Hi Marta, we want our own tongue jack for our small trailers, hand cranked. The owner winds it down, lifts the coupler off the ball and leaves the trailer standing on it, often on gravel or grass. For the road it swings up along the tongue and locks there. Figure on 50,000 a year. It's a middle-of-the-market product, so cost matters, but it shouldn't feel flimsy.

It has to lift and hold 800 kg without taking a permanent bend, and stay at whatever height you stop cranking, with nothing to latch. Full travel in 100 turns at most, with no more than 150 N on the handle at full load. Hitched up, the pivot is 350 mm above the ground. I want 50 mm under the jack while it swings, 150 mm under it on the road, and the tongue raised at least 150 mm above hitched height. Keep it under 6 kg. It lives outdoors in rain and grit, down to -20 °C.

It must fit the swivel plate already on our trailers. That plate is 6 mm thick and has a round cup that takes a nose 46 mm across at its tip and 9 mm deep with 70° flanks, and a 1/2 in pivot bolt in a 3/4 in bushing. Holes for a 1/2 in locking pin sit 38 mm across and 38 mm up from the pivot, repeated every 90°. The lock should drop in by itself and release with one hand, at 60 N or less. One more thing: on many models a storage box overhangs the plate's face by 100 mm, starting 200 mm above the pivot. The jack and the cranking hand have to work around it.

---

**What the trailer asks of the jack**

- 800 kg is 7.85 kN. I rate the jack at 8.9 kN (2,000 lb) and use that in the sums.
- The leg stands 62 mm off the trailer's plate, so the bracket also carries 8.9 kN × 62 mm = 550 N·m.
- Someone will crank hard against a stop. I allow 250 N on a 148 mm crank, or 37 N·m.
- Hitched, the pivot is at 350 mm. Wound right in, the jack measures 278 mm from pivot to ground, so the foot has 72 mm to go before it lifts. Raising the tongue 150 mm needs 222 mm of travel; I take 254 mm.

**Design decisions**

1. **A screw that can't run back.** A ratcheted rack is quicker, but a pawl then holds the load, and that is a latch. I use a single-start 5/8-8 Acme screw with a lead of 3.175 mm. Its lead angle is 4.0°, so it holds at any friction above 0.07. A two-start thread would halve the turns but needs 0.14, which a greased thread may not give. Travel takes 254 / 3.175 = 80 turns.

2. **Cranking beside the box.** A handle on top needs no gears, so the jack could end at the screw's support, 110 mm above the pivot. That still leaves only 90 mm under the box, too little for a crank arm, an upright 67 mm grip and a hand. So the crank enters from the side, and its arm turns 118 mm off the plate's face, outside the overhang. Two mitre gears turn the drive through 90° at 1:1. A 2:1 reduction would ease the hand but take 160 turns.

3. **Hand force.** At friction 0.12 to 0.15 the screw needs 8,900 N × 7.14 mm × 0.20 to 0.23 = 12.5 to 14.5 N·m. On 148 mm that is 84 to 98 N before losses in gears and bushings. A longer crank would help, but it hangs down on the road. The thread is left-handed, so that clockwise cranking lifts.

4. **Taking the load out of the screw.** The leg pushes up on the nut, the nut on the screw, and the screw's collar on a 51101 thrust bearing under a hardened 6 mm plate. Three dents in the outer tube hold that plate down. They overlap it by about 50 mm² in all, so they bear 180 MPa. A retaining ring would need a groove in a 2.6 mm wall. Three dimples below carry the plate when the leg hangs. The gears carry only the drive.

5. **Two tubes and a key.** The outer tube is 57.15 × 2.6 mm S355, the leg 50.8 × 2 mm S235, with 1.15 mm of play between them. A key pressed into the outer tube runs in a groove along the leg and stops it turning. At full travel 90 mm of leg is still inside. The screw's 12.2 mm root over 254 mm should buckle at roughly 30 kN.

6. **Gears inside a 51.95 mm bore.** Ten teeth of module 3.5 just fit: the gear's corners pass 0.5 mm inside the bore. At 37 N·m the teeth see 2.7 kN at mid-face, about 300 MPa by Lewis. One gear serves both shafts. Its open slot takes the crank's 4 mm pin, which is driven in from above. Its closed pocket traps the screw's loose 5 mm pin. The thicker pin won't enter the slot, so a gear fitted the wrong way round doesn't seat.

7. **A bracket that nests in the plate.** A drawn S355 pan, 6 mm thick, carries the cup that takes the weight. Two flanges, 114 mm apart between centres, are scalloped to the tube. The 550 N·m becomes 4.8 kN at each. A flat plate with ribs would need more pieces and more welds.

8. **A lock that returns itself.** The 12.7 mm pull pin stands 11.5 mm out of the bracket, enough for the 6 mm plate. A collar pinned to it seats the spring, and its two ends stop the travel at 12 mm, with the tip 0.5 mm inside the bracket. The spring's rate is about 2.6 N/mm, so the pull rises from 18 to about 49 N. The pin only stops the jack folding.

9. **Foot.** A pressed tray, 194 × 98 mm and 4.5 mm thick, spreads the load. Its half width of 49 mm passes the trailer's plate when the jack swings.

10. **Rain, grit and grease.** An LDPE cap closes the top with two flexible fins. A nipple feeds the gears. A 5 mm port at the back reaches screw and bearing once the leg is out a few turns. The foot has drain holes.

**Making 50,000 a year**

- Foot, bracket, pin tab: blanked and pressed. The tab would lock the pan on its punch, so it is a separate piece, welded in flush. Support plate: blanked from C45 and hardened.
- Outer tube: sawn, drilled and broached, then dented on mandrels. Both crank windows are cut in one stroke, so they line up.
- Leg: rolled from strip with its groove, and seam welded.
- Screw: cold headed C45 with a rolled thread. Collar: cold headed. Pin spring: coiled.
- Nut, gears, bushings: pressed powder, sintered. Their shapes open along the axis; the nut's ring groove and thread are cut afterwards. The bushings are oil-filled stainless, because plating would spoil the pores.
- Crank and pull pin: bent rod. The crank's inside bend radius equals its 12 mm diameter.
- Grip and cap: injection moulded in PP and LDPE.
- Bought: thrust bearing, dowel and spring pins, washers, shims, axle cap, nipple.
- Exposed carbon steel is zinc plated after welding.

**Assembly**

1. Weld tab to bracket, bracket to outer tube, and foot to leg. Drill the pull pin's holes in line. Plate.
2. Run the nut onto the screw and drive in the stop pin.
3. Lower the screw into the leg, stake the leg into the nut's groove and add the bearing.
4. Set the support plate in the empty outer tube, then press dents, dimples and key.
5. Slide the outer tube over the leg. From the top add the gear washer, screw pin, bushings, both gears and the crank's shim.
6. Put the grip's shim on the crank and pinch the ears behind it. Add grip, washer and axle cap, pass the crank through and drive in its two pins.
7. Fit spring, collar and pull pin, and cross-pin them.
8. Fit the nipple, grease, and knock in the cap.

**Check against the brief**

- 800 kg without a permanent bend: not shown yet, as the margin is narrow; to be tested. In a 5 mm pan the skin near the cup is estimated to peak at 430 to 460 MPa at 8.9 kN, against a yield of 355, and at 800 kg it would still be above yield. So the pan is 6 mm, which adds about 0.15 kg. Even if the stress falls only in proportion, 800 kg then gives 460 × 7.85 / 8.9 × 5 / 6 = 338 MPa. That is only 5% under yield and rests on an estimate, so the pan must be tested at 800 kg. At the rated 8.9 kN the same sum gives 383 MPa, above yield, so the pan needs thicker sheet or a wider radius at the cup before the jack is sold at that rating; the lasting set is also to be tested.
- Stays where left: met above friction 0.07; a greased thread has 0.12 to 0.15.
- Turns: met, 80 of the 100 allowed.
- 150 N on the handle: expected to be met greased, at up to about 135 N with losses; to be tested. A dry thread misses it, so the owner's instructions must call for regreasing.
- Clearance while swinging: met, 62 mm at the foot's corner against 50 mm.
- Clearance on the road: met, 184 mm with the crank hanging straight down, where 150 mm is needed.
- Tongue raised: met, 182 mm above hitched height for the 150 mm asked.
- Mass: met. The pieces add up to about 5.5 kg without the loose pad, under the limit of 6 kg but over the 4.97 kg listed for such jacks.
- Swivel plate: cup, bushing and pin match in nominal size. A 19.05 mm pivot hole would have no play on the 3/4 in bushing, and zinc would make it tighter still, so the hole is 19.5 mm, 0.45 mm over the bushing; the cup still centres the jack. The 6 mm pan takes up 1 mm more of the bushing's length than a 5 mm one, so check on a trailer that the tightened bolt leaves the jack free to swing.
- Lock: drops in by itself. The spring takes about 49 N, but the jack's own weight on the pin adds friction, so the 60 N is to be tested.
- Storage box: met. The top is 163 mm above the pivot, under the box's 200 mm. The arm turns 118 mm out and the hand's grip starts at 143 mm, both beyond its 100 mm.
- Gravel and grass: missed on soft grass. 8.9 kN over the whole foot is 0.48 MPa, and soft grass will need a board. So a loose pad must come with each jack, which the model doesn't have. Its size has to come from a load test on wet turf and on loose gravel, where the bare foot isn't proven either, and its cost and its place on the trailer have still to be worked out.
- Weather and -20 °C: cap grip and corrosion to be tested. The grease port and the gap between the tubes stay open, so water and grit can enter, and water must drain. The port needs a plug and the gap a wiper, neither of them in the model yet. Plain PP turns brittle near 0 °C, so the grip needs an impact-modified grade.
- Cost: not costed; prices for tools, pieces and plating at 50,000 a year have still to be gathered.
- Flimsy feel: open. At full travel the leg has its 1.15 mm of play over only 90 mm, so its wobble must be judged on a sample.
- Tight spot: the drawn hook clears the crank's arm by only 1.7 mm, or 0.9 mm with the crank pushed in, so both bends need checking.

design.py (build123d, millimetres) builds the pieces and their assembly, and ends with product, the parts list, where each made piece names the folder of its shop programs.

FILE: design.py
"""Side-crank swivel trailer jack, 2,000 lb, 10 in stroke."""
from math import acos, cos, degrees, pi, radians, sin, sqrt, tan

from build123d import *


INCH = 25.4
RATED_N, HAND_N = 8900, 250  # the rated lift, and a hand's full force on the grip
STROKE = 10 * INCH
CHAMFER = 0.8  # on the ends of rods
DRAFT = 0.6  # degrees, in moulds
UP = (Align.CENTER, Align.CENTER, Align.MIN)
DOWN = (Align.CENTER, Align.CENTER, Align.MAX)

# Bought parts
WASHER_BORE, WASHER_D, WASHER_T = 13, 24, 2.5  # ISO 7089 M12
SHIM_D, SHIM_T = 18, 1  # DIN 988, 12 x 18 x 1
PIN_D, PIN_L, PIN_LEAD = 4, 18, 0.63  # ISO 8734, in the crank
SCREW_PIN_D, SCREW_PIN_LEAD = 5, 0.8  # ISO 8734, in the screw: too thick for the gear's open slot, so the gear seats only on its pocket
STOP_D, STOP_L, STOP_TAPER = 6, 30, 1.3  # ISO 8752
KEEPER_D, KEEPER_L, KEEPER_TAPER = 3, 16, 0.6  # ISO 8752
AXLE_CAP_D, AXLE_CAP_H, AXLE_CAP_T, AXLE_CAP_TEETH, AXLE_CAP_BORE = 23, 8.5, 0.4, 6, 11.7  # push-on cap for a 12 axle
BEARING_BORE, BEARING_D, BEARING_H = 12, 26, 9  # 51101
BEARING_CLEAR, BEARING_EDGE, BALL_D, BALLS = 13, 0.3, 4.762, 11
NIPPLE_D, NIPPLE_PITCH, NIPPLE_DEEP, NIPPLE_AF, NIPPLE_HEX, NIPPLE_HEAD = 6, 1, 5.5, 7, 3, 7.5  # DIN 71412 A, M6

# Outer tube; heights are above the ground as the jack stands
TUBE_D = 2.25 * INCH
TUBE_WALL = 2.6  # leg and plate still go in at 0.3 under size and a wall 10% over
TUBE_R, BORE_R = TUBE_D / 2, TUBE_D / 2 - TUBE_WALL
TUBE_Z, TUBE_TOP = 21, 440
CRANK_Z, NIPPLE_Z, PIVOT_Z = 416, 396.5, 281
LUBE_D, LUBE_Z = 5, 364  # port at the back, for greasing thread and bearing
WINDOW, WINDOW_R = 18, 2
NOTCH_W, NOTCH_H = 5, 5
STAKES = 3
DENT_R, DENT_DEPTH, DENT_ABOVE = 3, 2.3, 2
DIMPLE_R, DIMPLE_DEPTH, DIMPLE_BELOW = 12, 2, 5
KEY_Z, KEY_L, KEY_R, KEY_DEPTH = 70, 40, 2, 3.5

# Foot
FOOT_L, FOOT_W, FOOT_CORNER = 194, 98, 23
FOOT_T = 4.5
FLOOR_L, FLOOR_W, FLOOR_CORNER = 152, 73, 12
RIM_SLOPE, RIM_BEND = 38, 8
DRAIN_D, DRAINS = 8, [(0, 0), (-35, 20)]  # for the leg and for the tray

# Inner tube
LEG_D = 2 * INCH
LEG_WALL = 2
LEG_R = LEG_D / 2
GROOVE_DEPTH, GROOVE_FLOOR, GROOVE_SLOPE, GROOVE_R, GROOVE_EDGE = 3.6, 2, 36, 2.5, 4
GROOVE_CENTRE = Vector(GROOVE_FLOOR / 2, LEG_R - GROOVE_DEPTH + GROOVE_R).rotate(Axis.Z, -GROOVE_SLOPE)
EDGE_TURN = degrees(acos((GROOVE_CENTRE.Y - GROOVE_R - GROOVE_EDGE) / (LEG_R - GROOVE_EDGE)))
GROOVE_FLANK = (LEG_R - GROOVE_EDGE) * sin(radians(EDGE_TURN)) - GROOVE_CENTRE.X

# Bevel gears
MODULE, TEETH, PRESSURE_ANGLE, BACKLASH, FACE = 3.5, 10, 25, 0.7, 11
ADDENDUM, DEDENDUM, ROOT_LAND, ROOT_R = MODULE, 1.25 * MODULE, 0.7 * MODULE, 0.35 * MODULE
GEAR_BACK, GEAR_RIM, GEAR_FRONT = 23, 16, 11  # from the point where the axes meet
GEAR_BORE, GEAR_HUB_R, GEAR_TIP_R, RIM_FLAT = 12.15, 11, 19.5, 0.3
GEAR_SLOT, SLOT_DEPTH, SLOT_R = 4.2, 4.6, 1.8
POCKET_W, POCKET_DEPTH, POCKET_L = SCREW_PIN_D + 0.2, SCREW_PIN_D + 0.6, PIN_L + 0.6
PITCH_R = MODULE * TEETH / 2
BACK_CONE = [(GEAR_HUB_R, -GEAR_BACK), (GEAR_TIP_R, -GEAR_RIM)]  # clears the tube's bore

# Support plate
PLATE_D, PLATE_T, PLATE_HOLE = 51, 6, 12.2
PLATE_TOP = CRANK_Z - GEAR_BACK - WASHER_T
PLATE_Z = PLATE_TOP - PLATE_T

# Lead screw and nut: 5/8-8 Acme, left hand, so that clockwise cranking lifts; the rolled thread is drawn plain
SCREW_D, LEAD = 5 / 8 * INCH, INCH / 8
SHANK_D, RUN_OUT = 13.8, 5  # as it is before rolling, and stays under the collar
JOURNAL_D, JOURNAL_L = BEARING_BORE - 0.05, 30  # slides into the 51101 bearing
COLLAR_D, COLLAR_L = 22, 6  # backs the bearing, and stops the nut
SHOULDER_Z = PLATE_Z - BEARING_H
END_PLAY, PIN_SLIP = 0.4, SCREW_PIN_D + 0.1  # the screw's pin slides in its hole, and the gear's pocket keeps it there
SCREW_PIN_Z = PLATE_TOP + WASHER_T + END_PLAY + SCREW_PIN_D / 2
NUT_TOP = SHOULDER_Z - COLLAR_L - LEAD  # one turn short of wound right in
NUT_H, NUT_FLANGE, NUT_SPIGOT, NUT_HUB_D, NUT_PLAY = 38, 4, 14, 26, 0.2
WELL_D, WELL_H = 18, 7  # holds grease, and clears the thread's run-out
NECK_D, NECK_AT, NECK_L = 42.6, 3, 7  # ring groove in the spigot, which the leg is staked into
STOP_AT, STOP_END = COLLAR_L + NUT_H + STROKE + STOP_D / 2, 11  # below the shoulder
SCREW_L = STOP_AT + STOP_END
LEG_L = round(NUT_TOP - NUT_FLANGE - FOOT_T, 2)

# Crank bushings
BUSH_OUT, BUSH_PLAY, BUSH_BORE = 31, 0.15, 12.15
BUSH_IN, BUSH_EAR_W, BUSH_FLANGE = GEAR_BACK + 0.1, 13, 24

# Crank and grip; lengths run outward from the tube's axis
CRANK_D, CRANK_THROW, CRANK_BEND, ARM_AT = 12, 148, 18, 62
PIN_AT, PIN_PRESS, CRANK_FLOAT = GEAR_BACK - PIN_D / 2, 3.98, 0.8
KEEPER_AT = BUSH_IN - CRANK_FLOAT - SHIM_T - KEEPER_D / 2
GRIP_AT, GRIP_L, GRIP_WALL = 81, 67, 3.5
GRIP_SMALL, GRIP_MID, GRIP_BIG = 21, 30.5, 35
GRIP_BORE, GRIP_SEAT, GRIP_PLAY, RIBS, RIB_T = 12.4, 46, 1, 6, 2.5
EAR_L, EAR_W, EAR_H = 4, 3, 2
AXLE_CAP_AT = GRIP_AT + GRIP_SEAT + GRIP_PLAY + WASHER_T
AXLE_END = AXLE_CAP_AT + 5

# Cap
CAP_D, CAP_H, CAP_EDGE = 56.5, 4.5, 4
PRY_GAP = 1.5  # under the lug, for a screwdriver
CAP_WALL, SKIRT_H, SKIRT_PLAY = 1.2, 10, 2  # the play is room for the fins to fold into
FINS_AT, FIN_ROOT, FIN_TIP, FIN_R = (6, 9), 1, 0.8, 0.3  # ring fins on the skirt, below the notch
CAP_GRIP = 0.9  # the fins stand so far over the bore: they still grip in frost at 0.3 over size and a wall 10% under

# Swivel bracket
BRACKET_W, BRACKET_H, BRACKET_BACK, LIP_H = 116, 120, 62, 11
BRACKET_T, BRACKET_BEND = 6, 4
FLANGE_W, FLANGE_H, FLANGE_CORNER, FLANGE_ROOT = 98, 45, 14, 2.5
CUP_D, CUP_H, CUP_SLOPE, CUP_BLEND = 46, 9, 70, 3  # nests in the cup of the trailer's swivel plate
PIVOT_HOLE = 19.5  # clears the 3/4 in bushing of a 1/2 in pivot bolt, zinc included
OUTER_BEND = BRACKET_BEND + BRACKET_T
TAB_H, TAB_L, TAB_CORNER, TAB_T = 51, 34, 9, 5
TAB_ROOT = TAB_H - OUTER_BEND - 2 * TAB_T  # the tab would lock the pan on its punch, so it is welded in flush here

# Pull pin
PULL_D, PULL_HOLE, PULL_OUT = INCH / 2, 13.2, 11.5
PULL_AT = 38  # sideways and upward from the pivot
PULL_TRAVEL = PULL_OUT + 0.5
HOOK_BEND, HOOK_DIP, HOOK_SLANT, HOOK_LEG = 15, 60, 14, 44
SPRING_D, SPRING_WIRE, SPRING_L = 18.5, 1.5, 26
SPRING_COILS, SPRING_FREE = 4, 33
SEAT_D, SEAT_T = 22, 2  # the collar's flange, which the spring bears on
BARREL_BORE, BARREL_D, SEAT_PIN_AT = 13, 15, 6  # its ends stop the pin on the web and on the tab
TAB_W, TAB_Y = FLANGE_W - 2 * PULL_AT, BRACKET_BACK - TAB_H
SPRING_Y = TAB_Y + TAB_T
SEAT_Y = SPRING_Y + SPRING_L
BARREL_BACK, BARREL_FRONT = SPRING_L - PULL_TRAVEL, BRACKET_BACK - BRACKET_T - SEAT_Y
HOOK_Y = TAB_Y + 1  # the bend stays clear of the tab's hole
PULL_SHANK = BRACKET_BACK + PULL_OUT - HOOK_Y


def tube_blank():
    """The outer tube before it is staked."""
    with BuildPart() as tube:
        with BuildSketch():
            Circle(TUBE_R)
            Circle(BORE_R, mode=Mode.SUBTRACT)
        extrude(amount=TUBE_TOP - TUBE_Z)
        with BuildSketch(Plane.XZ), Locations((0, CRANK_Z - TUBE_Z)):
            RectangleRounded(WINDOW, WINDOW, WINDOW_R)
        extrude(amount=TUBE_D, both=True, mode=Mode.SUBTRACT)
        with BuildSketch(Plane.XZ):
            with Locations((0, TUBE_TOP - TUBE_Z)):
                Rectangle(NOTCH_W, 2 * NOTCH_H)
            with Locations((0, NIPPLE_Z - TUBE_Z)):
                Circle(NIPPLE_D / 2)
        extrude(amount=TUBE_D, mode=Mode.SUBTRACT)
        with BuildSketch(Plane.XZ), Locations((0, LUBE_Z - TUBE_Z)):
            Circle(LUBE_D / 2)
        extrude(amount=-TUBE_D, mode=Mode.SUBTRACT)
    return tube.part


def dents(grow=0):
    """The noses of the staking tools; grown by the wall, they give the bulges inside the tube.
    All are pressed before the leg goes in, against two mandrels that back the wall and hold the plate at its depth below the windows."""
    with BuildPart() as noses:
        with PolarLocations(0, STAKES, 90):
            with Locations((TUBE_R - DENT_DEPTH + DENT_R, 0, PLATE_TOP + DENT_ABOVE - TUBE_Z)):
                Cylinder(DENT_R + grow, TUBE_D * 0.7, rotation=(90, 0, 0))  # over the support plate: these carry the load
            with Locations((TUBE_R - DIMPLE_DEPTH + DIMPLE_R, 0, PLATE_Z - DIMPLE_BELOW - TUBE_Z)):
                Sphere(DIMPLE_R + grow)  # under it: these carry the hanging leg
        with Locations((0, TUBE_R - KEY_DEPTH - grow, KEY_Z - TUBE_Z)):  # key for the leg's groove
            key = Box(2 * (KEY_R + grow), TUBE_R, KEY_L + 2 * grow, align=(Align.CENTER, Align.MIN, Align.CENTER), mode=Mode.PRIVATE)
        add(key.fillet(KEY_R + grow - 0.1, key.edges()))
    return noses.part


def make_outer_tube():
    with BuildPart() as bulges:
        add(dents(TUBE_WALL))
        Cylinder(BORE_R + TUBE_WALL / 2, TUBE_TOP, align=UP, mode=Mode.INTERSECT)
        with Locations((0, 0, PLATE_Z - TUBE_Z)):
            Cylinder(BORE_R, PLATE_T, align=UP, mode=Mode.SUBTRACT)
    with BuildPart() as tube:
        add(tube_blank())
        add(bulges.part)
        add(dents(), mode=Mode.SUBTRACT)
    return tube.part


def leg_outline(inset=0):
    """The grooved outline of the inner tube, moved in by inset."""
    with BuildSketch() as outline:
        with BuildLine():
            floor = PolarLine((0, LEG_R - GROOVE_DEPTH - inset), GROOVE_FLOOR / 2, 0)
            root = JernArc(floor @ 1, floor % 1, GROOVE_R + inset, GROOVE_SLOPE)
            flank = PolarLine(root @ 1, GROOVE_FLANK, GROOVE_SLOPE)
            edge = JernArc(flank @ 1, flank % 1, GROOVE_EDGE - inset, -EDGE_TURN)
            mirror(about=Plane.YZ)
            ThreePointArc(edge @ 1, (0, inset - LEG_R), (-(edge @ 1).X, (edge @ 1).Y))
        make_face()
    return outline.sketch


def leg_blank():
    """The inner tube before it is staked."""
    with BuildPart() as leg:
        with BuildSketch():
            add(leg_outline())
            add(leg_outline(LEG_WALL), mode=Mode.SUBTRACT)
        extrude(amount=LEG_L)
    return leg.part


def make_inner_tube():
    dimple = (LEG_R - DIMPLE_DEPTH + DENT_R, 0, LEG_L - NECK_AT - NECK_L + DENT_ABOVE)
    with BuildPart() as bulges:
        with PolarLocations(0, STAKES, -90), Locations(dimple):
            Sphere(DENT_R + LEG_WALL)
        with Locations((0, 0, LEG_L - NECK_AT)):
            Cylinder(LEG_R - LEG_WALL / 2, NECK_L, align=DOWN, mode=Mode.INTERSECT)
    with BuildPart() as leg:
        add(leg_blank())
        add(bulges.part)
        with PolarLocations(0, STAKES, -90), Locations(dimple):  # staked into the nut's groove, on its lower flank: the leg hangs on these
            Sphere(DENT_R, mode=Mode.SUBTRACT)
    return leg.part


def dish(inset=0):
    """The solid that the foot's underside bounds, moved in by inset."""
    grow = (FOOT_T - inset) * tan(radians(RIM_SLOPE / 2))
    with BuildPart() as body:
        with BuildSketch(Plane.XY.offset(inset)):
            RectangleRounded(FLOOR_L + 2 * grow, FLOOR_W + 2 * grow, FLOOR_CORNER + grow)
        extrude(amount=FOOT_W / 3, taper=RIM_SLOPE - 90)
        fillet(body.edges().group_by(Axis.Z)[0], RIM_BEND + FOOT_T - inset)
    return body.part


def make_foot():
    with BuildPart() as foot:
        add(dish())
        add(dish(FOOT_T), mode=Mode.SUBTRACT)
        with BuildSketch():
            RectangleRounded(FOOT_L, FOOT_W, FOOT_CORNER)
            with Locations(*DRAINS):
                Circle(DRAIN_D / 2, mode=Mode.SUBTRACT)
        extrude(amount=FOOT_W, mode=Mode.INTERSECT)
    return foot.part


def pan(inset=0):
    """The solid that the bracket's back bounds, moved in by inset."""
    floor = CUP_D / 2 - inset * tan(radians(CUP_SLOPE / 2))
    corners = [(floor, inset - CUP_H), (floor + CUP_H / tan(radians(CUP_SLOPE)), inset)]
    with BuildPart() as body:
        with Locations((0, 0, inset)):
            Box(BRACKET_W - 2 * inset, BRACKET_H - 2 * inset, BRACKET_BACK, align=UP)
        fillet(body.edges() - body.edges().group_by(Axis.Z)[-1], OUTER_BEND - inset)
        with BuildSketch(Plane.XZ) as cup:
            Polygon((0, inset - CUP_H), *corners, (CUP_D, inset), (CUP_D, OUTER_BEND), (0, OUTER_BEND), align=None)
            for corner, radius in zip(corners, (CUP_BLEND + BRACKET_T - inset, CUP_BLEND + inset)):
                fillet(cup.vertices().sort_by_distance(corner)[0], radius)
        revolve(axis=Axis.Z)
    return body.part


def make_bracket():
    """A drawn pan. The web's back lies on z = 0, the flanges rise toward the tube, the pin's tab is at +y."""
    with BuildPart() as bracket:
        add(pan())
        add(pan(BRACKET_T), mode=Mode.SUBTRACT)
        with BuildSketch(Plane.XZ) as trim:
            Rectangle(2 * BRACKET_W, 2 * LIP_H)
            Rectangle(FLANGE_W, FLANGE_H, align=(Align.CENTER, Align.MIN))
            fillet(trim.vertices().group_by(Axis.Y)[1].sort_by(Axis.X)[1:3], FLANGE_ROOT)
            fillet(trim.vertices().group_by(Axis.Y)[-1], FLANGE_CORNER)
            with Locations((0, BRACKET_BACK)):
                Circle(TUBE_R, mode=Mode.SUBTRACT)
        extrude(amount=BRACKET_H, both=True, mode=Mode.INTERSECT)
        with Locations((PULL_AT - TAB_W / 2, 0, TAB_ROOT)):
            Box(BRACKET_W, BRACKET_H, FLANGE_H, align=Align.MIN, mode=Mode.SUBTRACT)  # seat of the tab
        Hole(PIVOT_HOLE / 2)
        with Locations((PULL_AT, PULL_AT)):
            Hole(PULL_HOLE / 2)
    return bracket.part


def make_pin_tab():
    """Drawn as it lies on the bracket, with the pull pin's axis on z."""
    top = BRACKET_H / 2 - PULL_AT
    with BuildPart() as tab:
        with BuildSketch(Plane.YZ) as section:
            for inset, mode in ((0, Mode.ADD), (TAB_T, Mode.SUBTRACT)):
                with Locations((top - inset, TAB_H - inset)):
                    Rectangle(TAB_L - inset, TAB_H - TAB_ROOT - inset, align=Align.MAX, mode=mode)
            for inset in (0, TAB_T):
                fillet(section.vertices().sort_by_distance((top - inset, TAB_H - inset))[0], OUTER_BEND - inset)
        extrude(amount=TAB_W / 2, both=True)
        fillet(tab.edges().filter_by(Axis.Z).group_by(Axis.Y)[0], TAB_CORNER)
        with Locations((0, 0, TAB_H)):
            Hole(PULL_HOLE / 2)
    return tab.part


def make_support_plate():
    with BuildPart() as plate:
        Cylinder(PLATE_D / 2, PLATE_T, align=UP)
        Hole(PLATE_HOLE / 2)
    return plate.part


def make_lead_screw():
    """The shoulder lies on z = 0."""
    with BuildPart() as screw:
        Cylinder(JOURNAL_D / 2, JOURNAL_L, align=UP)
        Cylinder(COLLAR_D / 2, COLLAR_L, align=DOWN)
        Cylinder(SHANK_D / 2, SCREW_L, align=DOWN)
        with Locations((0, 0, -COLLAR_L - RUN_OUT)):
            Cylinder(SCREW_D / 2, SCREW_L - COLLAR_L - RUN_OUT, align=DOWN)
        ends = screw.edges().filter_by(GeomType.CIRCLE).group_by(Axis.Z)
        chamfer(ends[-1], CHAMFER)
        for d, z in ((PIN_SLIP, SCREW_PIN_Z - SHOULDER_Z), (STOP_D, -STOP_AT)):
            with Locations(Location((0, 0, z), (90, 0, 0))):
                Hole(d / 2)
    return screw.part


def nut_blank(bore):
    """The nut as sintered; its top lies on z = 0."""
    with BuildPart() as nut:
        extrude(leg_outline(), -NUT_FLANGE)
        extrude(leg_outline(LEG_WALL + NUT_PLAY), -NUT_FLANGE - NUT_SPIGOT)
        Cylinder(NUT_HUB_D / 2, NUT_H, align=DOWN)
        CounterBoreHole(bore / 2, WELL_D / 2, WELL_H)
    return nut.part


def make_lead_nut():
    with BuildPart() as nut:
        add(nut_blank(SCREW_D))
        with BuildSketch(Plane.XY.offset(-NUT_FLANGE - NECK_AT)):
            Circle(LEG_R)
            Circle(NECK_D / 2, mode=Mode.SUBTRACT)
        extrude(amount=-NECK_L, mode=Mode.SUBTRACT)
    return nut.part


def make_bevel_gear():
    """Mitre gear; the axes meet at the origin, and the back lies GEAR_BACK below it."""
    cone = PITCH_R * sqrt(2)  # cone distance, and pitch radius of the teeth on the back cone
    base = cone * cos(radians(PRESSURE_ANGLE))

    def involute(r):
        angle = acos(min(base / r, 1))
        return tan(angle) - angle

    def flank(up):
        turn = (pi * MODULE + BACKLASH) / (4 * cone) + involute(cone + up) - involute(cone)
        return Vector((cone + up) * cos(turn) - cone, (cone + up) * sin(turn))

    inner = 1 - FACE / cone
    with BuildPart() as gap:
        for scale in (inner / 2, 1.1):
            with BuildSketch(Plane((PITCH_R * scale, 0, -PITCH_R * scale), (1, 0, 1), (-1, 0, 1))):
                with BuildLine():
                    curve = [flank(up) * scale for up in (base - cone, 0, ADDENDUM + 1)]
                    FilletPolyline((-DEDENDUM * scale, 0), (-DEDENDUM * scale, ROOT_LAND / 2 * scale), curve[0], radius=ROOT_R * scale)
                    ThreePointArc(*curve)
                    Line(curve[-1], (curve[-1].X, 0))
                    mirror(about=Plane.XZ)
                make_face()
        loft(ruled=True)
    with BuildPart() as gear:
        tip = Vector(cone + ADDENDUM, ADDENDUM - cone) / sqrt(2)
        toe, heel = tip * inner, tip * (GEAR_TIP_R - RIM_FLAT) / tip.X
        with BuildSketch(Plane.XZ):
            Polygon((GEAR_BORE / 2, -GEAR_BACK), *BACK_CONE, (GEAR_TIP_R, heel.Y), (heel.X, heel.Y), (toe.X, toe.Y),
                    (toe.X - toe.Y - GEAR_FRONT, -GEAR_FRONT), (GEAR_BORE / 2, -GEAR_FRONT), align=None)
        revolve(axis=Axis.Z)
        with PolarLocations(0, TEETH, 180 / TEETH):
            add(gap.part, mode=Mode.SUBTRACT)
        for across, width, depth, length in ((Plane.YZ, GEAR_SLOT, SLOT_DEPTH, 2 * cone),  # an open slot for the crank's pin
                                             (Plane.XZ, POCKET_W, POCKET_DEPTH, POCKET_L)):  # a closed pocket for the screw's
            with BuildSketch(across), Locations((0, -GEAR_BACK)):
                RectangleRounded(width, 2 * depth, SLOT_R)
            extrude(amount=length / 2, both=True, mode=Mode.SUBTRACT)
    return gear.part


def make_bushing():
    """The axis is z, measured from the tube's axis; the flange lies against the bore."""
    size = WINDOW - BUSH_PLAY
    with BuildPart() as bushing:
        with BuildSketch(Plane.XY.offset(BUSH_IN)):
            RectangleRounded(BUSH_EAR_W, BUSH_FLANGE, WINDOW_R)
        extrude(amount=BUSH_OUT - BUSH_IN)
        Cylinder(BORE_R, 2 * BUSH_FLANGE, rotation=(90, 0, 0), mode=Mode.INTERSECT)
        with BuildSketch(Plane.XY.offset(BUSH_IN)):
            RectangleRounded(size, size, WINDOW_R)
        extrude(amount=BUSH_OUT - BUSH_IN)
        Cylinder(BUSH_BORE / 2, BUSH_OUT, align=UP, mode=Mode.SUBTRACT)
    return bushing.part


def crank_blank():
    """The bent rod; the origin is where the gears' axes meet."""
    with BuildPart() as crank:
        with BuildLine():
            FilletPolyline((0, BUSH_OUT, 0), (0, -ARM_AT, 0), (0, -ARM_AT, -CRANK_THROW), (0, -AXLE_END, -CRANK_THROW), radius=CRANK_BEND)
        with BuildSketch(Plane.XZ.offset(-BUSH_OUT)):
            Circle(CRANK_D / 2)
        sweep()
        chamfer(crank.faces().filter_by(GeomType.PLANE).edges(), CHAMFER)
        for d, y in ((PIN_PRESS, -PIN_AT), (KEEPER_D, KEEPER_AT)):
            with Locations((0, y)):
                Hole(d / 2, CRANK_D)
    return crank.part

def make_crank():
    with BuildPart() as crank:
        add(crank_blank())
        with BuildSketch(Plane.XY.offset(-CRANK_THROW)), Locations((0, SHIM_T - GRIP_AT)):
            Trapezoid(CRANK_D + 2 * EAR_H, EAR_L, 60, align=(Align.CENTER, Align.MIN))  # ears, pinched from the side behind the grip's shim
        extrude(amount=EAR_W / 2, both=True)
    return crank.part

def grip_body(inset=0):
    """The solid that the grip's skin bounds, moved in by inset."""
    with BuildPart() as body:
        with BuildSketch(Plane.XZ):
            with BuildLine():
                skin = ThreePointArc(*[(d / 2 - inset, z) for d, z in ((GRIP_SMALL, 0), (GRIP_MID, GRIP_L / 2), (GRIP_BIG, GRIP_L))])
                Polyline(skin @ 1, (0, GRIP_L), (0, 0), skin @ 0)
            make_face()
        revolve(axis=Axis.Z)
    return body.part


def make_grip():
    with BuildPart() as hollow:
        add(grip_body(GRIP_WALL))
        Cylinder(GRIP_BIG, GRIP_WALL, align=UP, mode=Mode.SUBTRACT)
        fillet(hollow.edges().sort_by(Axis.Z)[0], 1)
        for n in range(RIBS // 2):  # ribs run on the rod and seat the washer
            with BuildSketch(Plane.XZ.rotated((0, 0, n * 360 / RIBS))):
                Trapezoid(RIB_T, GRIP_SEAT, 90 - DRAFT, align=(Align.CENTER, Align.MIN))
            extrude(amount=GRIP_BIG, both=True, mode=Mode.SUBTRACT)
    with BuildPart() as grip:
        add(grip_body())
        ends = grip.edges().filter_by(GeomType.CIRCLE).group_by(Axis.Z)
        fillet(ends[-1], 2.5)
        fillet(ends[0], 1)
        add(hollow.part, mode=Mode.SUBTRACT)
        Cone(GRIP_BORE / 2, GRIP_BORE / 2 + GRIP_L * tan(radians(DRAFT)), GRIP_L, align=UP, mode=Mode.SUBTRACT)
    return grip.part


def make_cap():
    """The rim lies on z = 0. The fins are drawn as moulded; the bore folds them back like barbs."""
    skirt, crest, lean = BORE_R - SKIRT_PLAY, BORE_R + CAP_GRIP, SKIRT_H * tan(radians(DRAFT))
    inside = (skirt - CAP_WALL - 2 * lean, CAP_H - CAP_WALL)
    with BuildPart() as cap:
        with BuildSketch(Plane.XZ) as section:
            Polygon((0, CAP_H), (0, CAP_H - CAP_WALL), inside, (skirt - CAP_WALL, -SKIRT_H), (skirt - lean, -SKIRT_H), (skirt, 0),
                    (CAP_D / 2, 0), (CAP_D / 2 - 0.2, CAP_H), align=None)
            fillet(section.vertices().group_by(Axis.Y)[-1].sort_by(Axis.X)[-1], CAP_EDGE)
            fillet(section.vertices().sort_by_distance(inside)[0], CAP_WALL)
            with Locations(*[(0, -depth) for depth in FINS_AT]):
                Polygon((skirt - lean, FIN_ROOT / 2), (skirt - lean, -FIN_ROOT / 2), (crest, -FIN_TIP / 2), (crest, FIN_TIP / 2), align=None)
            fillet(section.vertices().filter_by_position(Axis.X, skirt - 2 * lean, skirt + lean).sort_by(Axis.Y)[1:-1], FIN_R)
        revolve(axis=Axis.Z)
        with BuildSketch(Plane.XZ.offset(skirt - 1)):  # lug, for a screwdriver to pry on
            Trapezoid(NOTCH_W - 0.4, NOTCH_H - PRY_GAP, 88, rotation=180, align=(Align.CENTER, Align.MIN))
        extrude(amount=SKIRT_PLAY + TUBE_WALL + 0.4)
    return cap.part


def make_pull_pin():
    """The shank runs along +y from the origin, where the hook begins."""
    with BuildPart() as pin:
        with BuildLine(Plane.YZ):
            Line((PULL_SHANK, 0), (0, 0))
            dip = JernArc((0, 0), (-1, 0), HOOK_BEND, HOOK_DIP)
            slant = PolarLine(dip @ 1, HOOK_SLANT, 180 + HOOK_DIP)
            bow = JernArc(slant @ 1, slant % 1, HOOK_BEND, -90 - HOOK_DIP)
            PolarLine(bow @ 1, HOOK_LEG, 90)
        with BuildSketch(Plane.XZ.offset(-PULL_SHANK)):
            Circle(PULL_D / 2)
        sweep()
        chamfer(pin.faces().filter_by(GeomType.PLANE).edges(), CHAMFER)
        with Locations((0, SEAT_Y + SEAT_PIN_AT - HOOK_Y, 0)):
            Hole(KEEPER_D / 2, PULL_D)
    return pin.part


def ring(outside, bore, height):
    with BuildPart() as part:
        Cylinder(outside / 2, height, align=UP)
        Hole(bore / 2)
    return part.part


def make_spring():
    return ring(SPRING_D, SPRING_D - 2 * SPRING_WIRE, SPRING_L)


def make_pin_collar():
    """The spring's seat lies on z = 0, and the web toward +z."""
    with BuildPart() as collar:
        Cylinder(SEAT_D / 2, SEAT_T, align=UP)
        Cylinder(BARREL_D / 2, BARREL_FRONT, align=UP)
        Cylinder(BARREL_D / 2, BARREL_BACK, align=DOWN)
        Hole(BARREL_BORE / 2)
        with Locations(Location((0, 0, SEAT_PIN_AT), (90, 0, 0))):
            Hole(KEEPER_D / 2)
    return collar.part


def make_washer():
    return ring(WASHER_D, WASHER_BORE, WASHER_T)


def make_shim():
    return ring(SHIM_D, CRANK_D, SHIM_T)


def make_dowel_pin(d, lead):
    with BuildPart() as pin:
        Cylinder(d / 2, PIN_L)
        chamfer(pin.edges().sort_by(Axis.Z)[0], lead, lead * tan(radians(15)))
        fillet(pin.edges().sort_by(Axis.Z)[-1], 0.08 * d)
    return pin.part


def make_axle_cap():
    """A domed shell over a dished washer, whose teeth bite the axle; its rim lies on z = 0."""
    rim, rise = AXLE_CAP_D / 2, 0.07 * AXLE_CAP_D
    with BuildPart() as cap:
        for inset, mode in ((0, Mode.ADD), (AXLE_CAP_T, Mode.SUBTRACT)):
            with BuildSketch(Plane.XZ) as dome:
                Rectangle(rim - inset, AXLE_CAP_H - inset, align=Align.MIN)
                fillet(dome.vertices().sort_by_distance((rim, AXLE_CAP_H))[0], 0.65 * AXLE_CAP_H - inset)
            revolve(axis=Axis.Z, mode=mode)
        with BuildSketch(Plane.XZ):
            dished = [(rim - AXLE_CAP_T / 2, 0), (AXLE_CAP_BORE / 2, rise)]
            Polygon(*[(r, z + AXLE_CAP_T) for r, z in dished], *dished[::-1], align=None)
        revolve(axis=Axis.Z)
        with PolarLocations(CRANK_D / 2, AXLE_CAP_TEETH):
            Box(4, 1.6, 4 * rise, mode=Mode.SUBTRACT)
    return cap.part


def make_spring_pin(d, length, taper):
    with BuildPart() as pin:
        Cylinder(d / 2, length, align=DOWN)
        chamfer(pin.edges().filter_by(GeomType.CIRCLE), taper, 0.1 * d)
        Hole(0.3 * d)
        with Locations((0, -d / 2, 0)):
            Box(0.12 * d, d, length, align=DOWN, mode=Mode.SUBTRACT)
    return pin.part


def bearing_washer(outside, bore):
    with BuildPart() as washer:
        add(ring(outside, bore, (BEARING_H - 0.55 * BALL_D) / 2))
        fillet(washer.edges().filter_by(GeomType.CIRCLE).group_by(Axis.Z)[0], BEARING_EDGE)
        with Locations((0, 0, BEARING_H / 2 + 0.02 * BALL_D - 0.02)):
            Torus((BEARING_BORE + BEARING_D) / 4, 0.52 * BALL_D, mode=Mode.SUBTRACT)
    return washer.part


def make_housing_washer():
    return bearing_washer(BEARING_D, BEARING_CLEAR)


def make_shaft_washer():
    return Location((0, 0, BEARING_H), (180, 0, 0)) * bearing_washer(BEARING_D - 0.2, BEARING_BORE)


def make_bearing_balls():
    track = (BEARING_BORE + BEARING_D) / 4
    with BuildPart() as balls:
        Cylinder(track + 0.58 * BALL_D, 0.35 * BALL_D)  # the cage
        Hole(track - 0.58 * BALL_D)
        with PolarLocations(track, BALLS):
            Sphere(BALL_D / 2)
    return Pos(0, 0, BEARING_H / 2) * balls.part


def make_grease_nipple():
    with BuildPart() as nipple:
        Cylinder(NIPPLE_D / 2, NIPPLE_DEEP, align=DOWN)
        chamfer(nipple.edges().group_by(Axis.Z)[0], 0.6)
        with BuildSketch():
            RegularPolygon(NIPPLE_AF / 2, 6, major_radius=False, rotation=30)
        extrude(amount=NIPPLE_HEX)
        with BuildSketch(Plane.XZ), Locations((0, NIPPLE_HEX)):
            Polygon((0, 0), (3, 0), (2.45, 1.4), (2.45, 2.8), (3.25, 3.8), (3.25, 4.9), (1.6, NIPPLE_HEAD), (0, NIPPLE_HEAD), align=None)
        revolve(axis=Axis.Z)
        with Locations((0, 0, NIPPLE_HEX + NIPPLE_HEAD)):
            Cylinder(1, 1, mode=Mode.SUBTRACT)
            with Locations((0, 0, -0.9)):
                Sphere(0.9)  # the ball that closes it
        with Locations((0, 0, NIPPLE_HEX)):
            Cylinder(1.25, NIPPLE_DEEP + NIPPLE_HEX, align=DOWN, mode=Mode.SUBTRACT)
    return nipple.part


if __name__ == "__main__":
    gear, bushing, washer, shim = make_bevel_gear(), make_bushing(), make_washer(), make_shim()
    keeper = make_spring_pin(KEEPER_D, KEEPER_L, KEEPER_TAPER)
    OUT, IN = Rot(90, 0, 0), Rot(-90, 0, 0)
    THRUST = Pos(0, 0, PLATE_Z) * Rot(180, 0, 0)
    GRIP_Z, PULL_Z = CRANK_Z - CRANK_THROW, PIVOT_Z + PULL_AT
    assembly = Compound(children=[
        Location() * make_foot(),  # Foot-1
        Pos(0, 0, FOOT_T) * make_inner_tube(),  # Inner tube-1
        Pos(0, 0, NUT_TOP) * make_lead_nut(),  # Lead nut-1
        Pos(0, 0, SHOULDER_Z) * make_lead_screw(),  # Lead screw-1
        Pos(0, -STOP_L / 2, SHOULDER_Z - STOP_AT) * OUT * make_spring_pin(STOP_D, STOP_L, STOP_TAPER),  # Stop pin-1
        THRUST * make_shaft_washer(),  # Thrust ball bearing shaft washer-1
        THRUST * make_bearing_balls(),  # Thrust ball bearing balls-1
        THRUST * make_housing_washer(),  # Thrust ball bearing housing washer-1
        Pos(0, 0, PLATE_Z) * make_support_plate(),  # Support plate-1
        Pos(0, 0, PLATE_TOP) * washer,  # Gear washer-1
        Pos(0, 0, SCREW_PIN_Z) * OUT * make_dowel_pin(SCREW_PIN_D, SCREW_PIN_LEAD),  # Gear pin-1
        Pos(0, 0, TUBE_Z) * make_outer_tube(),  # Outer tube-1
        Pos(0, BRACKET_BACK, PIVOT_Z) * OUT * make_bracket(),  # Swivel bracket-1
        Pos(PULL_AT, BRACKET_BACK, PULL_Z) * OUT * make_pin_tab(),  # Pin tab-1
        *[Pos(0, 0, CRANK_Z) * way * bushing for way in (OUT, IN)],  # Crank bushing
        Pos(0, 0, CRANK_Z) * gear,  # Bevel gear-1
        Pos(0, 0, CRANK_Z) * IN * Rot(0, 0, 90) * gear,  # Bevel gear-2
        Pos(0, 0, CRANK_Z) * make_crank(),  # Crank-1
        Pos(0, -PIN_AT, CRANK_Z) * make_dowel_pin(PIN_D, PIN_LEAD),  # Crank pin-1
        Pos(0, KEEPER_AT + KEEPER_D / 2, CRANK_Z) * IN * shim,  # Crank shim-1
        Pos(0, KEEPER_AT, CRANK_Z + KEEPER_L / 2) * keeper,  # Crank keeper pin-1
        Pos(0, -GRIP_AT, GRIP_Z) * IN * shim,  # Grip shim-1
        Pos(0, -GRIP_AT - GRIP_PLAY / 2, GRIP_Z) * OUT * make_grip(),  # Grip-1
        Pos(0, -AXLE_CAP_AT, GRIP_Z) * IN * washer,  # Grip washer-1
        Pos(0, -AXLE_CAP_AT, GRIP_Z) * OUT * make_axle_cap(),  # Push-on axle cap-1
        Pos(0, -TUBE_R, NIPPLE_Z) * OUT * make_grease_nipple(),  # Grease nipple-1
        Pos(0, 0, TUBE_TOP) * make_cap(),  # Cap-1
        Pos(PULL_AT, HOOK_Y, PULL_Z) * make_pull_pin(),  # Pull pin-1
        Pos(PULL_AT, SPRING_Y, PULL_Z) * IN * make_spring(),  # Pin spring-1
        Pos(PULL_AT, SEAT_Y, PULL_Z) * IN * make_pin_collar(),  # Pin collar-1
        Pos(PULL_AT, SEAT_Y + SEAT_PIN_AT, PULL_Z + KEEPER_L / 2) * Rot(0, 0, 180) * keeper,  # Seat pin-1
    ])

    ZINC = "zinc steel"
    WASHER = {"bought": "plain washer ISO 7089 M12, 13 x 24 x 2.5", "material": ZINC, "finish": ZINC, "grams": 6.3}
    SHIM = {"bought": "shim ring 12 x 18 x 1, steel, DIN 988, zinc plated", "material": ZINC, "finish": ZINC, "grams": 1.1}
    KEEPER = {"bought": "slotted spring pin ISO 8752 3 x 16, heavy duty, 6.32 kN, zinc plated", "material": "spring steel", "finish": ZINC, "grams": 0.5}
    BEARING = {"bought": "thrust ball bearing 51101, 12 x 26 x 9", "material": "bearing steel 100Cr6", "finish": "ground steel"}
    THREAD = {"d": SCREW_D, "pitch": LEAD}
    TURNS = 360 * STROKE / LEAD
    HOOK_TURN = 14  # past upright, where the hook meets the tube
    product = {
        "name": "Side-crank swivel trailer tongue jack",
        "yearly": 50000,
        "pieces": {
            "Foot": {"folder": "foot", "material": "structural steel S355", "finish": ZINC},  # the cold-forming grade S355MC
            "Inner tube": {"folder": "inner_tube", "material": "mild steel S235", "finish": ZINC, "set": True},
            "Outer tube": {"folder": "outer_tube", "material": "structural steel S355", "finish": ZINC, "set": True},
            "Swivel bracket": {"folder": "bracket", "material": "structural steel S355", "finish": ZINC},  # S355MC, which bends on half a thickness
            "Pin tab": {"folder": "pin_tab", "material": "mild steel S235", "finish": ZINC},
            "Lead screw": {"folder": "lead_screw", "material": "steel C45", "finish": "oiled steel",  # greased, like nut, bearing and gears
                           "threads": [{**THREAD, "male": True, "from": [0, 0, -SCREW_L], "to": [0, 0, -COLLAR_L - RUN_OUT]}]},
            "Lead nut": {"folder": "lead_nut", "material": "sintered steel", "finish": "oiled steel",
                         "threads": [{**THREAD, "male": False, "from": [0, 0, -NUT_H], "to": [0, 0, -WELL_H]}]},
            "Support plate": {"folder": "support_plate", "material": "steel C45", "finish": "oiled steel"},
            "Bevel gear": {"folder": "bevel_gear", "material": "sintered steel", "finish": "blackened steel"},
            "Crank bushing": {"folder": "bushing", "material": "sintered stainless steel", "finish": "stainless steel"},  # 316L, oil filled; bright without plating, which open pores would spoil
            "Crank": {"folder": "crank", "material": "structural steel S355", "finish": ZINC, "set": True},  # bright drawn S355J2+C, 450 MPa yield
            "Grip": {"folder": "grip", "material": "PP", "finish": "black plastic"},
            "Cap": {"folder": "cap", "material": "LDPE", "finish": "black plastic", "flexible": True},
            "Pull pin": {"folder": "pull_pin", "material": "mild steel S235", "finish": ZINC},
            "Pin spring": {"folder": "spring", "material": "spring steel", "finish": ZINC},
            "Pin collar": {"folder": "pin_collar", "material": "cold-heading steel C10C", "finish": ZINC},
            "Thrust ball bearing shaft washer": {**BEARING, "grams": 8.4},
            "Thrust ball bearing balls": {**BEARING, "grams": 5.5},
            "Thrust ball bearing housing washer": {**BEARING, "grams": 8.1},
            "Gear washer": WASHER, "Grip washer": WASHER,
            "Crank shim": SHIM, "Grip shim": SHIM,
            "Crank keeper pin": KEEPER, "Seat pin": KEEPER,
            "Gear pin": {"bought": "hardened dowel pin 5 m6 x 18, steel, ISO 8734", "material": "hardened steel, 60 HRC", "finish": "ground steel", "grams": 2.8},
            "Crank pin": {"bought": "hardened dowel pin 4 m6 x 18, steel, ISO 8734", "material": "hardened steel, 60 HRC", "finish": "ground steel", "grams": 1.8},
            "Stop pin": {"bought": "slotted spring pin ISO 8752 6 x 30, heavy duty, 26.04 kN", "material": "spring steel", "finish": "oiled spring steel", "grams": 3.9},
            "Push-on axle cap": {"bought": "push-on axle cap 12 mm, domed, steel", "material": "spring steel", "finish": ZINC, "grams": 3.2},
            "Grease nipple": {"bought": "grease nipple M6, DIN 71412 A, straight", "material": ZINC, "finish": "brass", "grams": 3.1,  # yellow passivated zinc
                              "threads": [{"male": True, "d": NIPPLE_D, "pitch": NIPPLE_PITCH, "from": [0, 0, -NIPPLE_DEEP], "to": [0, 0, 0]}]},  # a taper thread, which locks itself
        },
        "bodies": {
            "leg": ["Foot-1", "Inner tube-1", "Lead nut-1"],
            "housing": ["Outer tube-1", "Swivel bracket-1", "Pin tab-1", "Support plate-1", "Thrust ball bearing housing washer-1", "Gear washer-1",
                        "Crank bushing-1", "Crank bushing-2", "Grease nipple-1", "Cap-1", "Pin spring-1"],
            "screw": ["Lead screw-1", "Stop pin-1", "Thrust ball bearing shaft washer-1", "Gear pin-1", "Bevel gear-1"],
            "crank": ["Crank-1", "Bevel gear-2", "Crank pin-1", "Crank shim-1", "Crank keeper pin-1", "Grip shim-1", "Grip washer-1", "Push-on axle cap-1"],
            "balls": ["Thrust ball bearing balls-1"],
            "grip": ["Grip-1"],
            "pull pin": ["Pull pin-1", "Pin collar-1", "Seat pin-1"],
        },
        "joins": [
            ["Inner tube-1", "Foot-1", "weld"],  # MIG fillet all round; the bead isn't drawn
            ["Swivel bracket-1", "Outer tube-1", "weld"],  # MIG fillets along both scallops; the beads aren't drawn
            ["Pin tab-1", "Swivel bracket-1", "weld"],  # MIG butt weld
            ["Inner tube-1", "Lead nut-1", "stake"],
            ["Outer tube-1", "Support plate-1", "stake"],
            ["Crank-1", "Grip shim-1", "stake"],
            ["Push-on axle cap-1", "Crank-1", "press"],
            ["Stop pin-1", "Lead screw-1", "press"],
            ["Crank pin-1", "Crank-1", "press"],
            ["Crank keeper pin-1", "Crank-1", "press"],
            ["Seat pin-1", "Pull pin-1", "press"],
            ["Seat pin-1", "Pin collar-1", "press"],
            ["Cap-1", "Outer tube-1", "press"],
        ],
        "joints": [
            {"name": "lift", "type": "slide", "on": "leg", "moves": "housing", "at": [0, 0, TUBE_Z], "axis": [0, 0, 1], "range": [-LEAD, STROKE - LEAD]},
            {"name": "crank", "type": "hinge", "on": "housing", "moves": "crank", "at": [0, 0, CRANK_Z], "axis": [0, 1, 0], "range": [-360, TURNS - 360]},
            {"name": "screw", "type": "hinge", "on": "housing", "moves": "screw", "at": [0, 0, PLATE_Z], "axis": [0, 0, -1]},
            {"name": "balls", "type": "hinge", "on": "housing", "moves": "balls", "at": [0, 0, PLATE_Z], "axis": [0, 0, 1]},  # they roll round at half the screw's speed
            {"name": "grip", "type": "hinge", "on": "crank", "moves": "grip", "at": [0, -GRIP_AT, GRIP_Z], "axis": [0, 1, 0]},
            {"name": "pull", "type": "turn-slide", "on": "housing", "moves": "pull pin", "at": [PULL_AT, TAB_Y, PULL_Z], "axis": [0, -1, 0],
             "range": {"slide": [0, PULL_TRAVEL], "turn": [-HOOK_TURN, 180 + HOOK_TURN]}},
        ],
        "couples": [
            {"follows": "screw", "drive": "crank", "ratio": 1, "between": ["Bevel gear-1", "Bevel gear-2"]},
            {"follows": "lift", "drive": "screw", "ratio": LEAD / 360, "between": ["Lead nut-1", "Lead screw-1"], "left": True},
        ],
        "stops": [
            {"joint": "lift", "at": -LEAD, "between": ["Lead nut-1", "Lead screw-1"]},
            {"joint": "lift", "at": STROKE - LEAD, "between": ["Lead nut-1", "Stop pin-1"]},
            {"joint": "pull.slide", "at": 0, "between": ["Pin collar-1", "Swivel bracket-1"]},
            {"joint": "pull.slide", "at": PULL_TRAVEL, "between": ["Pin collar-1", "Pin tab-1"]},
        ],
        "springs": [{"copy": "Pin spring-1", "from": ["housing", [PULL_AT, SPRING_Y, PULL_Z]], "to": ["pull pin", [PULL_AT, SEAT_Y, PULL_Z]]}],
        "order": [
            {"put": ["Foot-1"]},
            {"put": ["Inner tube-1"], "from": [0, 0, 1], "travel": 30},
            {"group": "spindle", "steps": [
                {"put": ["Lead screw-1"]},
                {"put": ["Lead nut-1"], "from": [0, 0, -1], "travel": SCREW_L, "lead": -LEAD, "at": [0, 0, NUT_TOP]},
                {"put": ["Stop pin-1"], "from": [0, -1, 0], "travel": STOP_L}]},
            {"put": ["@spindle"], "from": [0, 0, 1], "travel": SCREW_L},
            {"put": ["Thrust ball bearing shaft washer-1", "Thrust ball bearing balls-1", "Thrust ball bearing housing washer-1"], "from": [0, 0, 1], "travel": 40},
            {"group": "housing", "steps": [
                {"put": ["Swivel bracket-1"]},
                {"put": ["Pin tab-1"], "from": [0, -1, 0], "travel": 30},
                {"put": ["Outer tube-1"], "from": [0, -1, 0], "travel": 50},
                {"put": ["Support plate-1"], "from": [0, 0, 1], "travel": 60}]},  # dents and key are pressed now, in the empty tube
            {"put": ["@housing"], "from": [0, 0, 1], "travel": TUBE_TOP},
            {"put": ["Gear washer-1"], "from": [0, 0, 1], "travel": 55},
            {"put": ["Gear pin-1"], "path": [[0, -15.5, 0], [0, 0, 50]]},  # with this out again, the leg slides out for service
            {"put": ["Crank bushing-1"], "path": [[0, 12, 0], [0, 0, 45]]},
            {"put": ["Crank bushing-2"], "path": [[0, -12, 0], [0, 0, 45]]},
            {"put": ["Bevel gear-1"], "from": [0, 0, 1], "travel": 55},
            {"put": ["Bevel gear-2"], "from": [0, 0, 1], "travel": 50},
            {"put": ["Crank shim-1"], "from": [0, 0, 1], "travel": 40},
            {"group": "handle", "steps": [
                {"put": ["Crank-1"]},
                {"put": ["Grip shim-1"], "from": [0, -1, 0], "travel": 60},
                {"put": ["Grip-1"], "from": [0, -1, 0], "travel": 60},
                {"put": ["Grip washer-1"], "from": [0, -1, 0], "travel": 25},
                {"put": ["Push-on axle cap-1"], "from": [0, -1, 0], "travel": 25}]},
            {"put": ["@handle"], "from": [0, -1, 0], "travel": 70},
            {"put": ["Crank pin-1", "Crank keeper pin-1"], "from": [0, 0, 1], "travel": 45},  # driven on through, both drop clear of the crank
            {"group": "spring", "steps": [
                {"put": ["Pin collar-1"]},
                {"put": ["Pin spring-1"], "from": [0, -1, 0], "travel": 20}]},
            {"put": ["@spring"], "path": [[0, 0, -25], [0, -8, 0], [40, 0, 0]]},
            {"put": ["Pull pin-1"], "from": [0, -1, 0], "travel": 70},
            {"put": ["Seat pin-1"], "path": [[0, 0, -25], [30, 0, 0]]},  # driven in from the side, with the hook turned a quarter turn
            {"put": ["Grease nipple-1"], "from": [0, -1, 0], "travel": 10},
            {"put": ["Cap-1"], "from": [0, 0, 1], "travel": 20},
        ],
        "part_of": "trailer",
        "stands": False,
        # With the pin drawn, the jack swings 90 degrees either way on its cup, and the pin locks it again. The plate and bolt
        # that it swings on belong to the trailer, so the bracket counts as fixed and the swivel is no joint
        "mounted": ["Swivel bracket-1"],
        "carries": [{"on": ["Foot-1"], "newtons": RATED_N, "way": [0, 0, 1]}],
        "spec": {"size": [None, None, 17.5 * INCH], "grams": 4970, "use": "vehicle, outdoor",
                 "work": [{"drive": "crank", "by": "arm", "out": "lift", "travel": STROKE, "newtons": RATED_N}],
                 "loads": [{"on": "Foot-1", "newtons": RATED_N, "way": [0, 0, 1], "at": [0, 0, 0]}, {"joint": "crank", "newton_metres": HAND_N * CRANK_THROW / 1000}],
                 "flows": [{"of": "grease", "in": [0, -TUBE_R, NIPPLE_Z], "out": [0, -PITCH_R - 3, NIPPLE_Z], "bore": 2},
                           {"of": "grease", "in": [0, TUBE_R - 1, LUBE_Z], "out": [0, SCREW_D / 2 + 2, LUBE_Z + 4], "bore": 2}]},

        "show": [
            {"move": {"pull.slide": PULL_TRAVEL}, "seconds": 0.7},
            {"move": {"pull.slide": 0}, "seconds": 0.3},
            {"move": {"crank": 450}, "seconds": 1.3, "steady": True},
            {"move": {"crank": TURNS / 2 + 180}, "seconds": 4, "steady": True},
        ],
    }
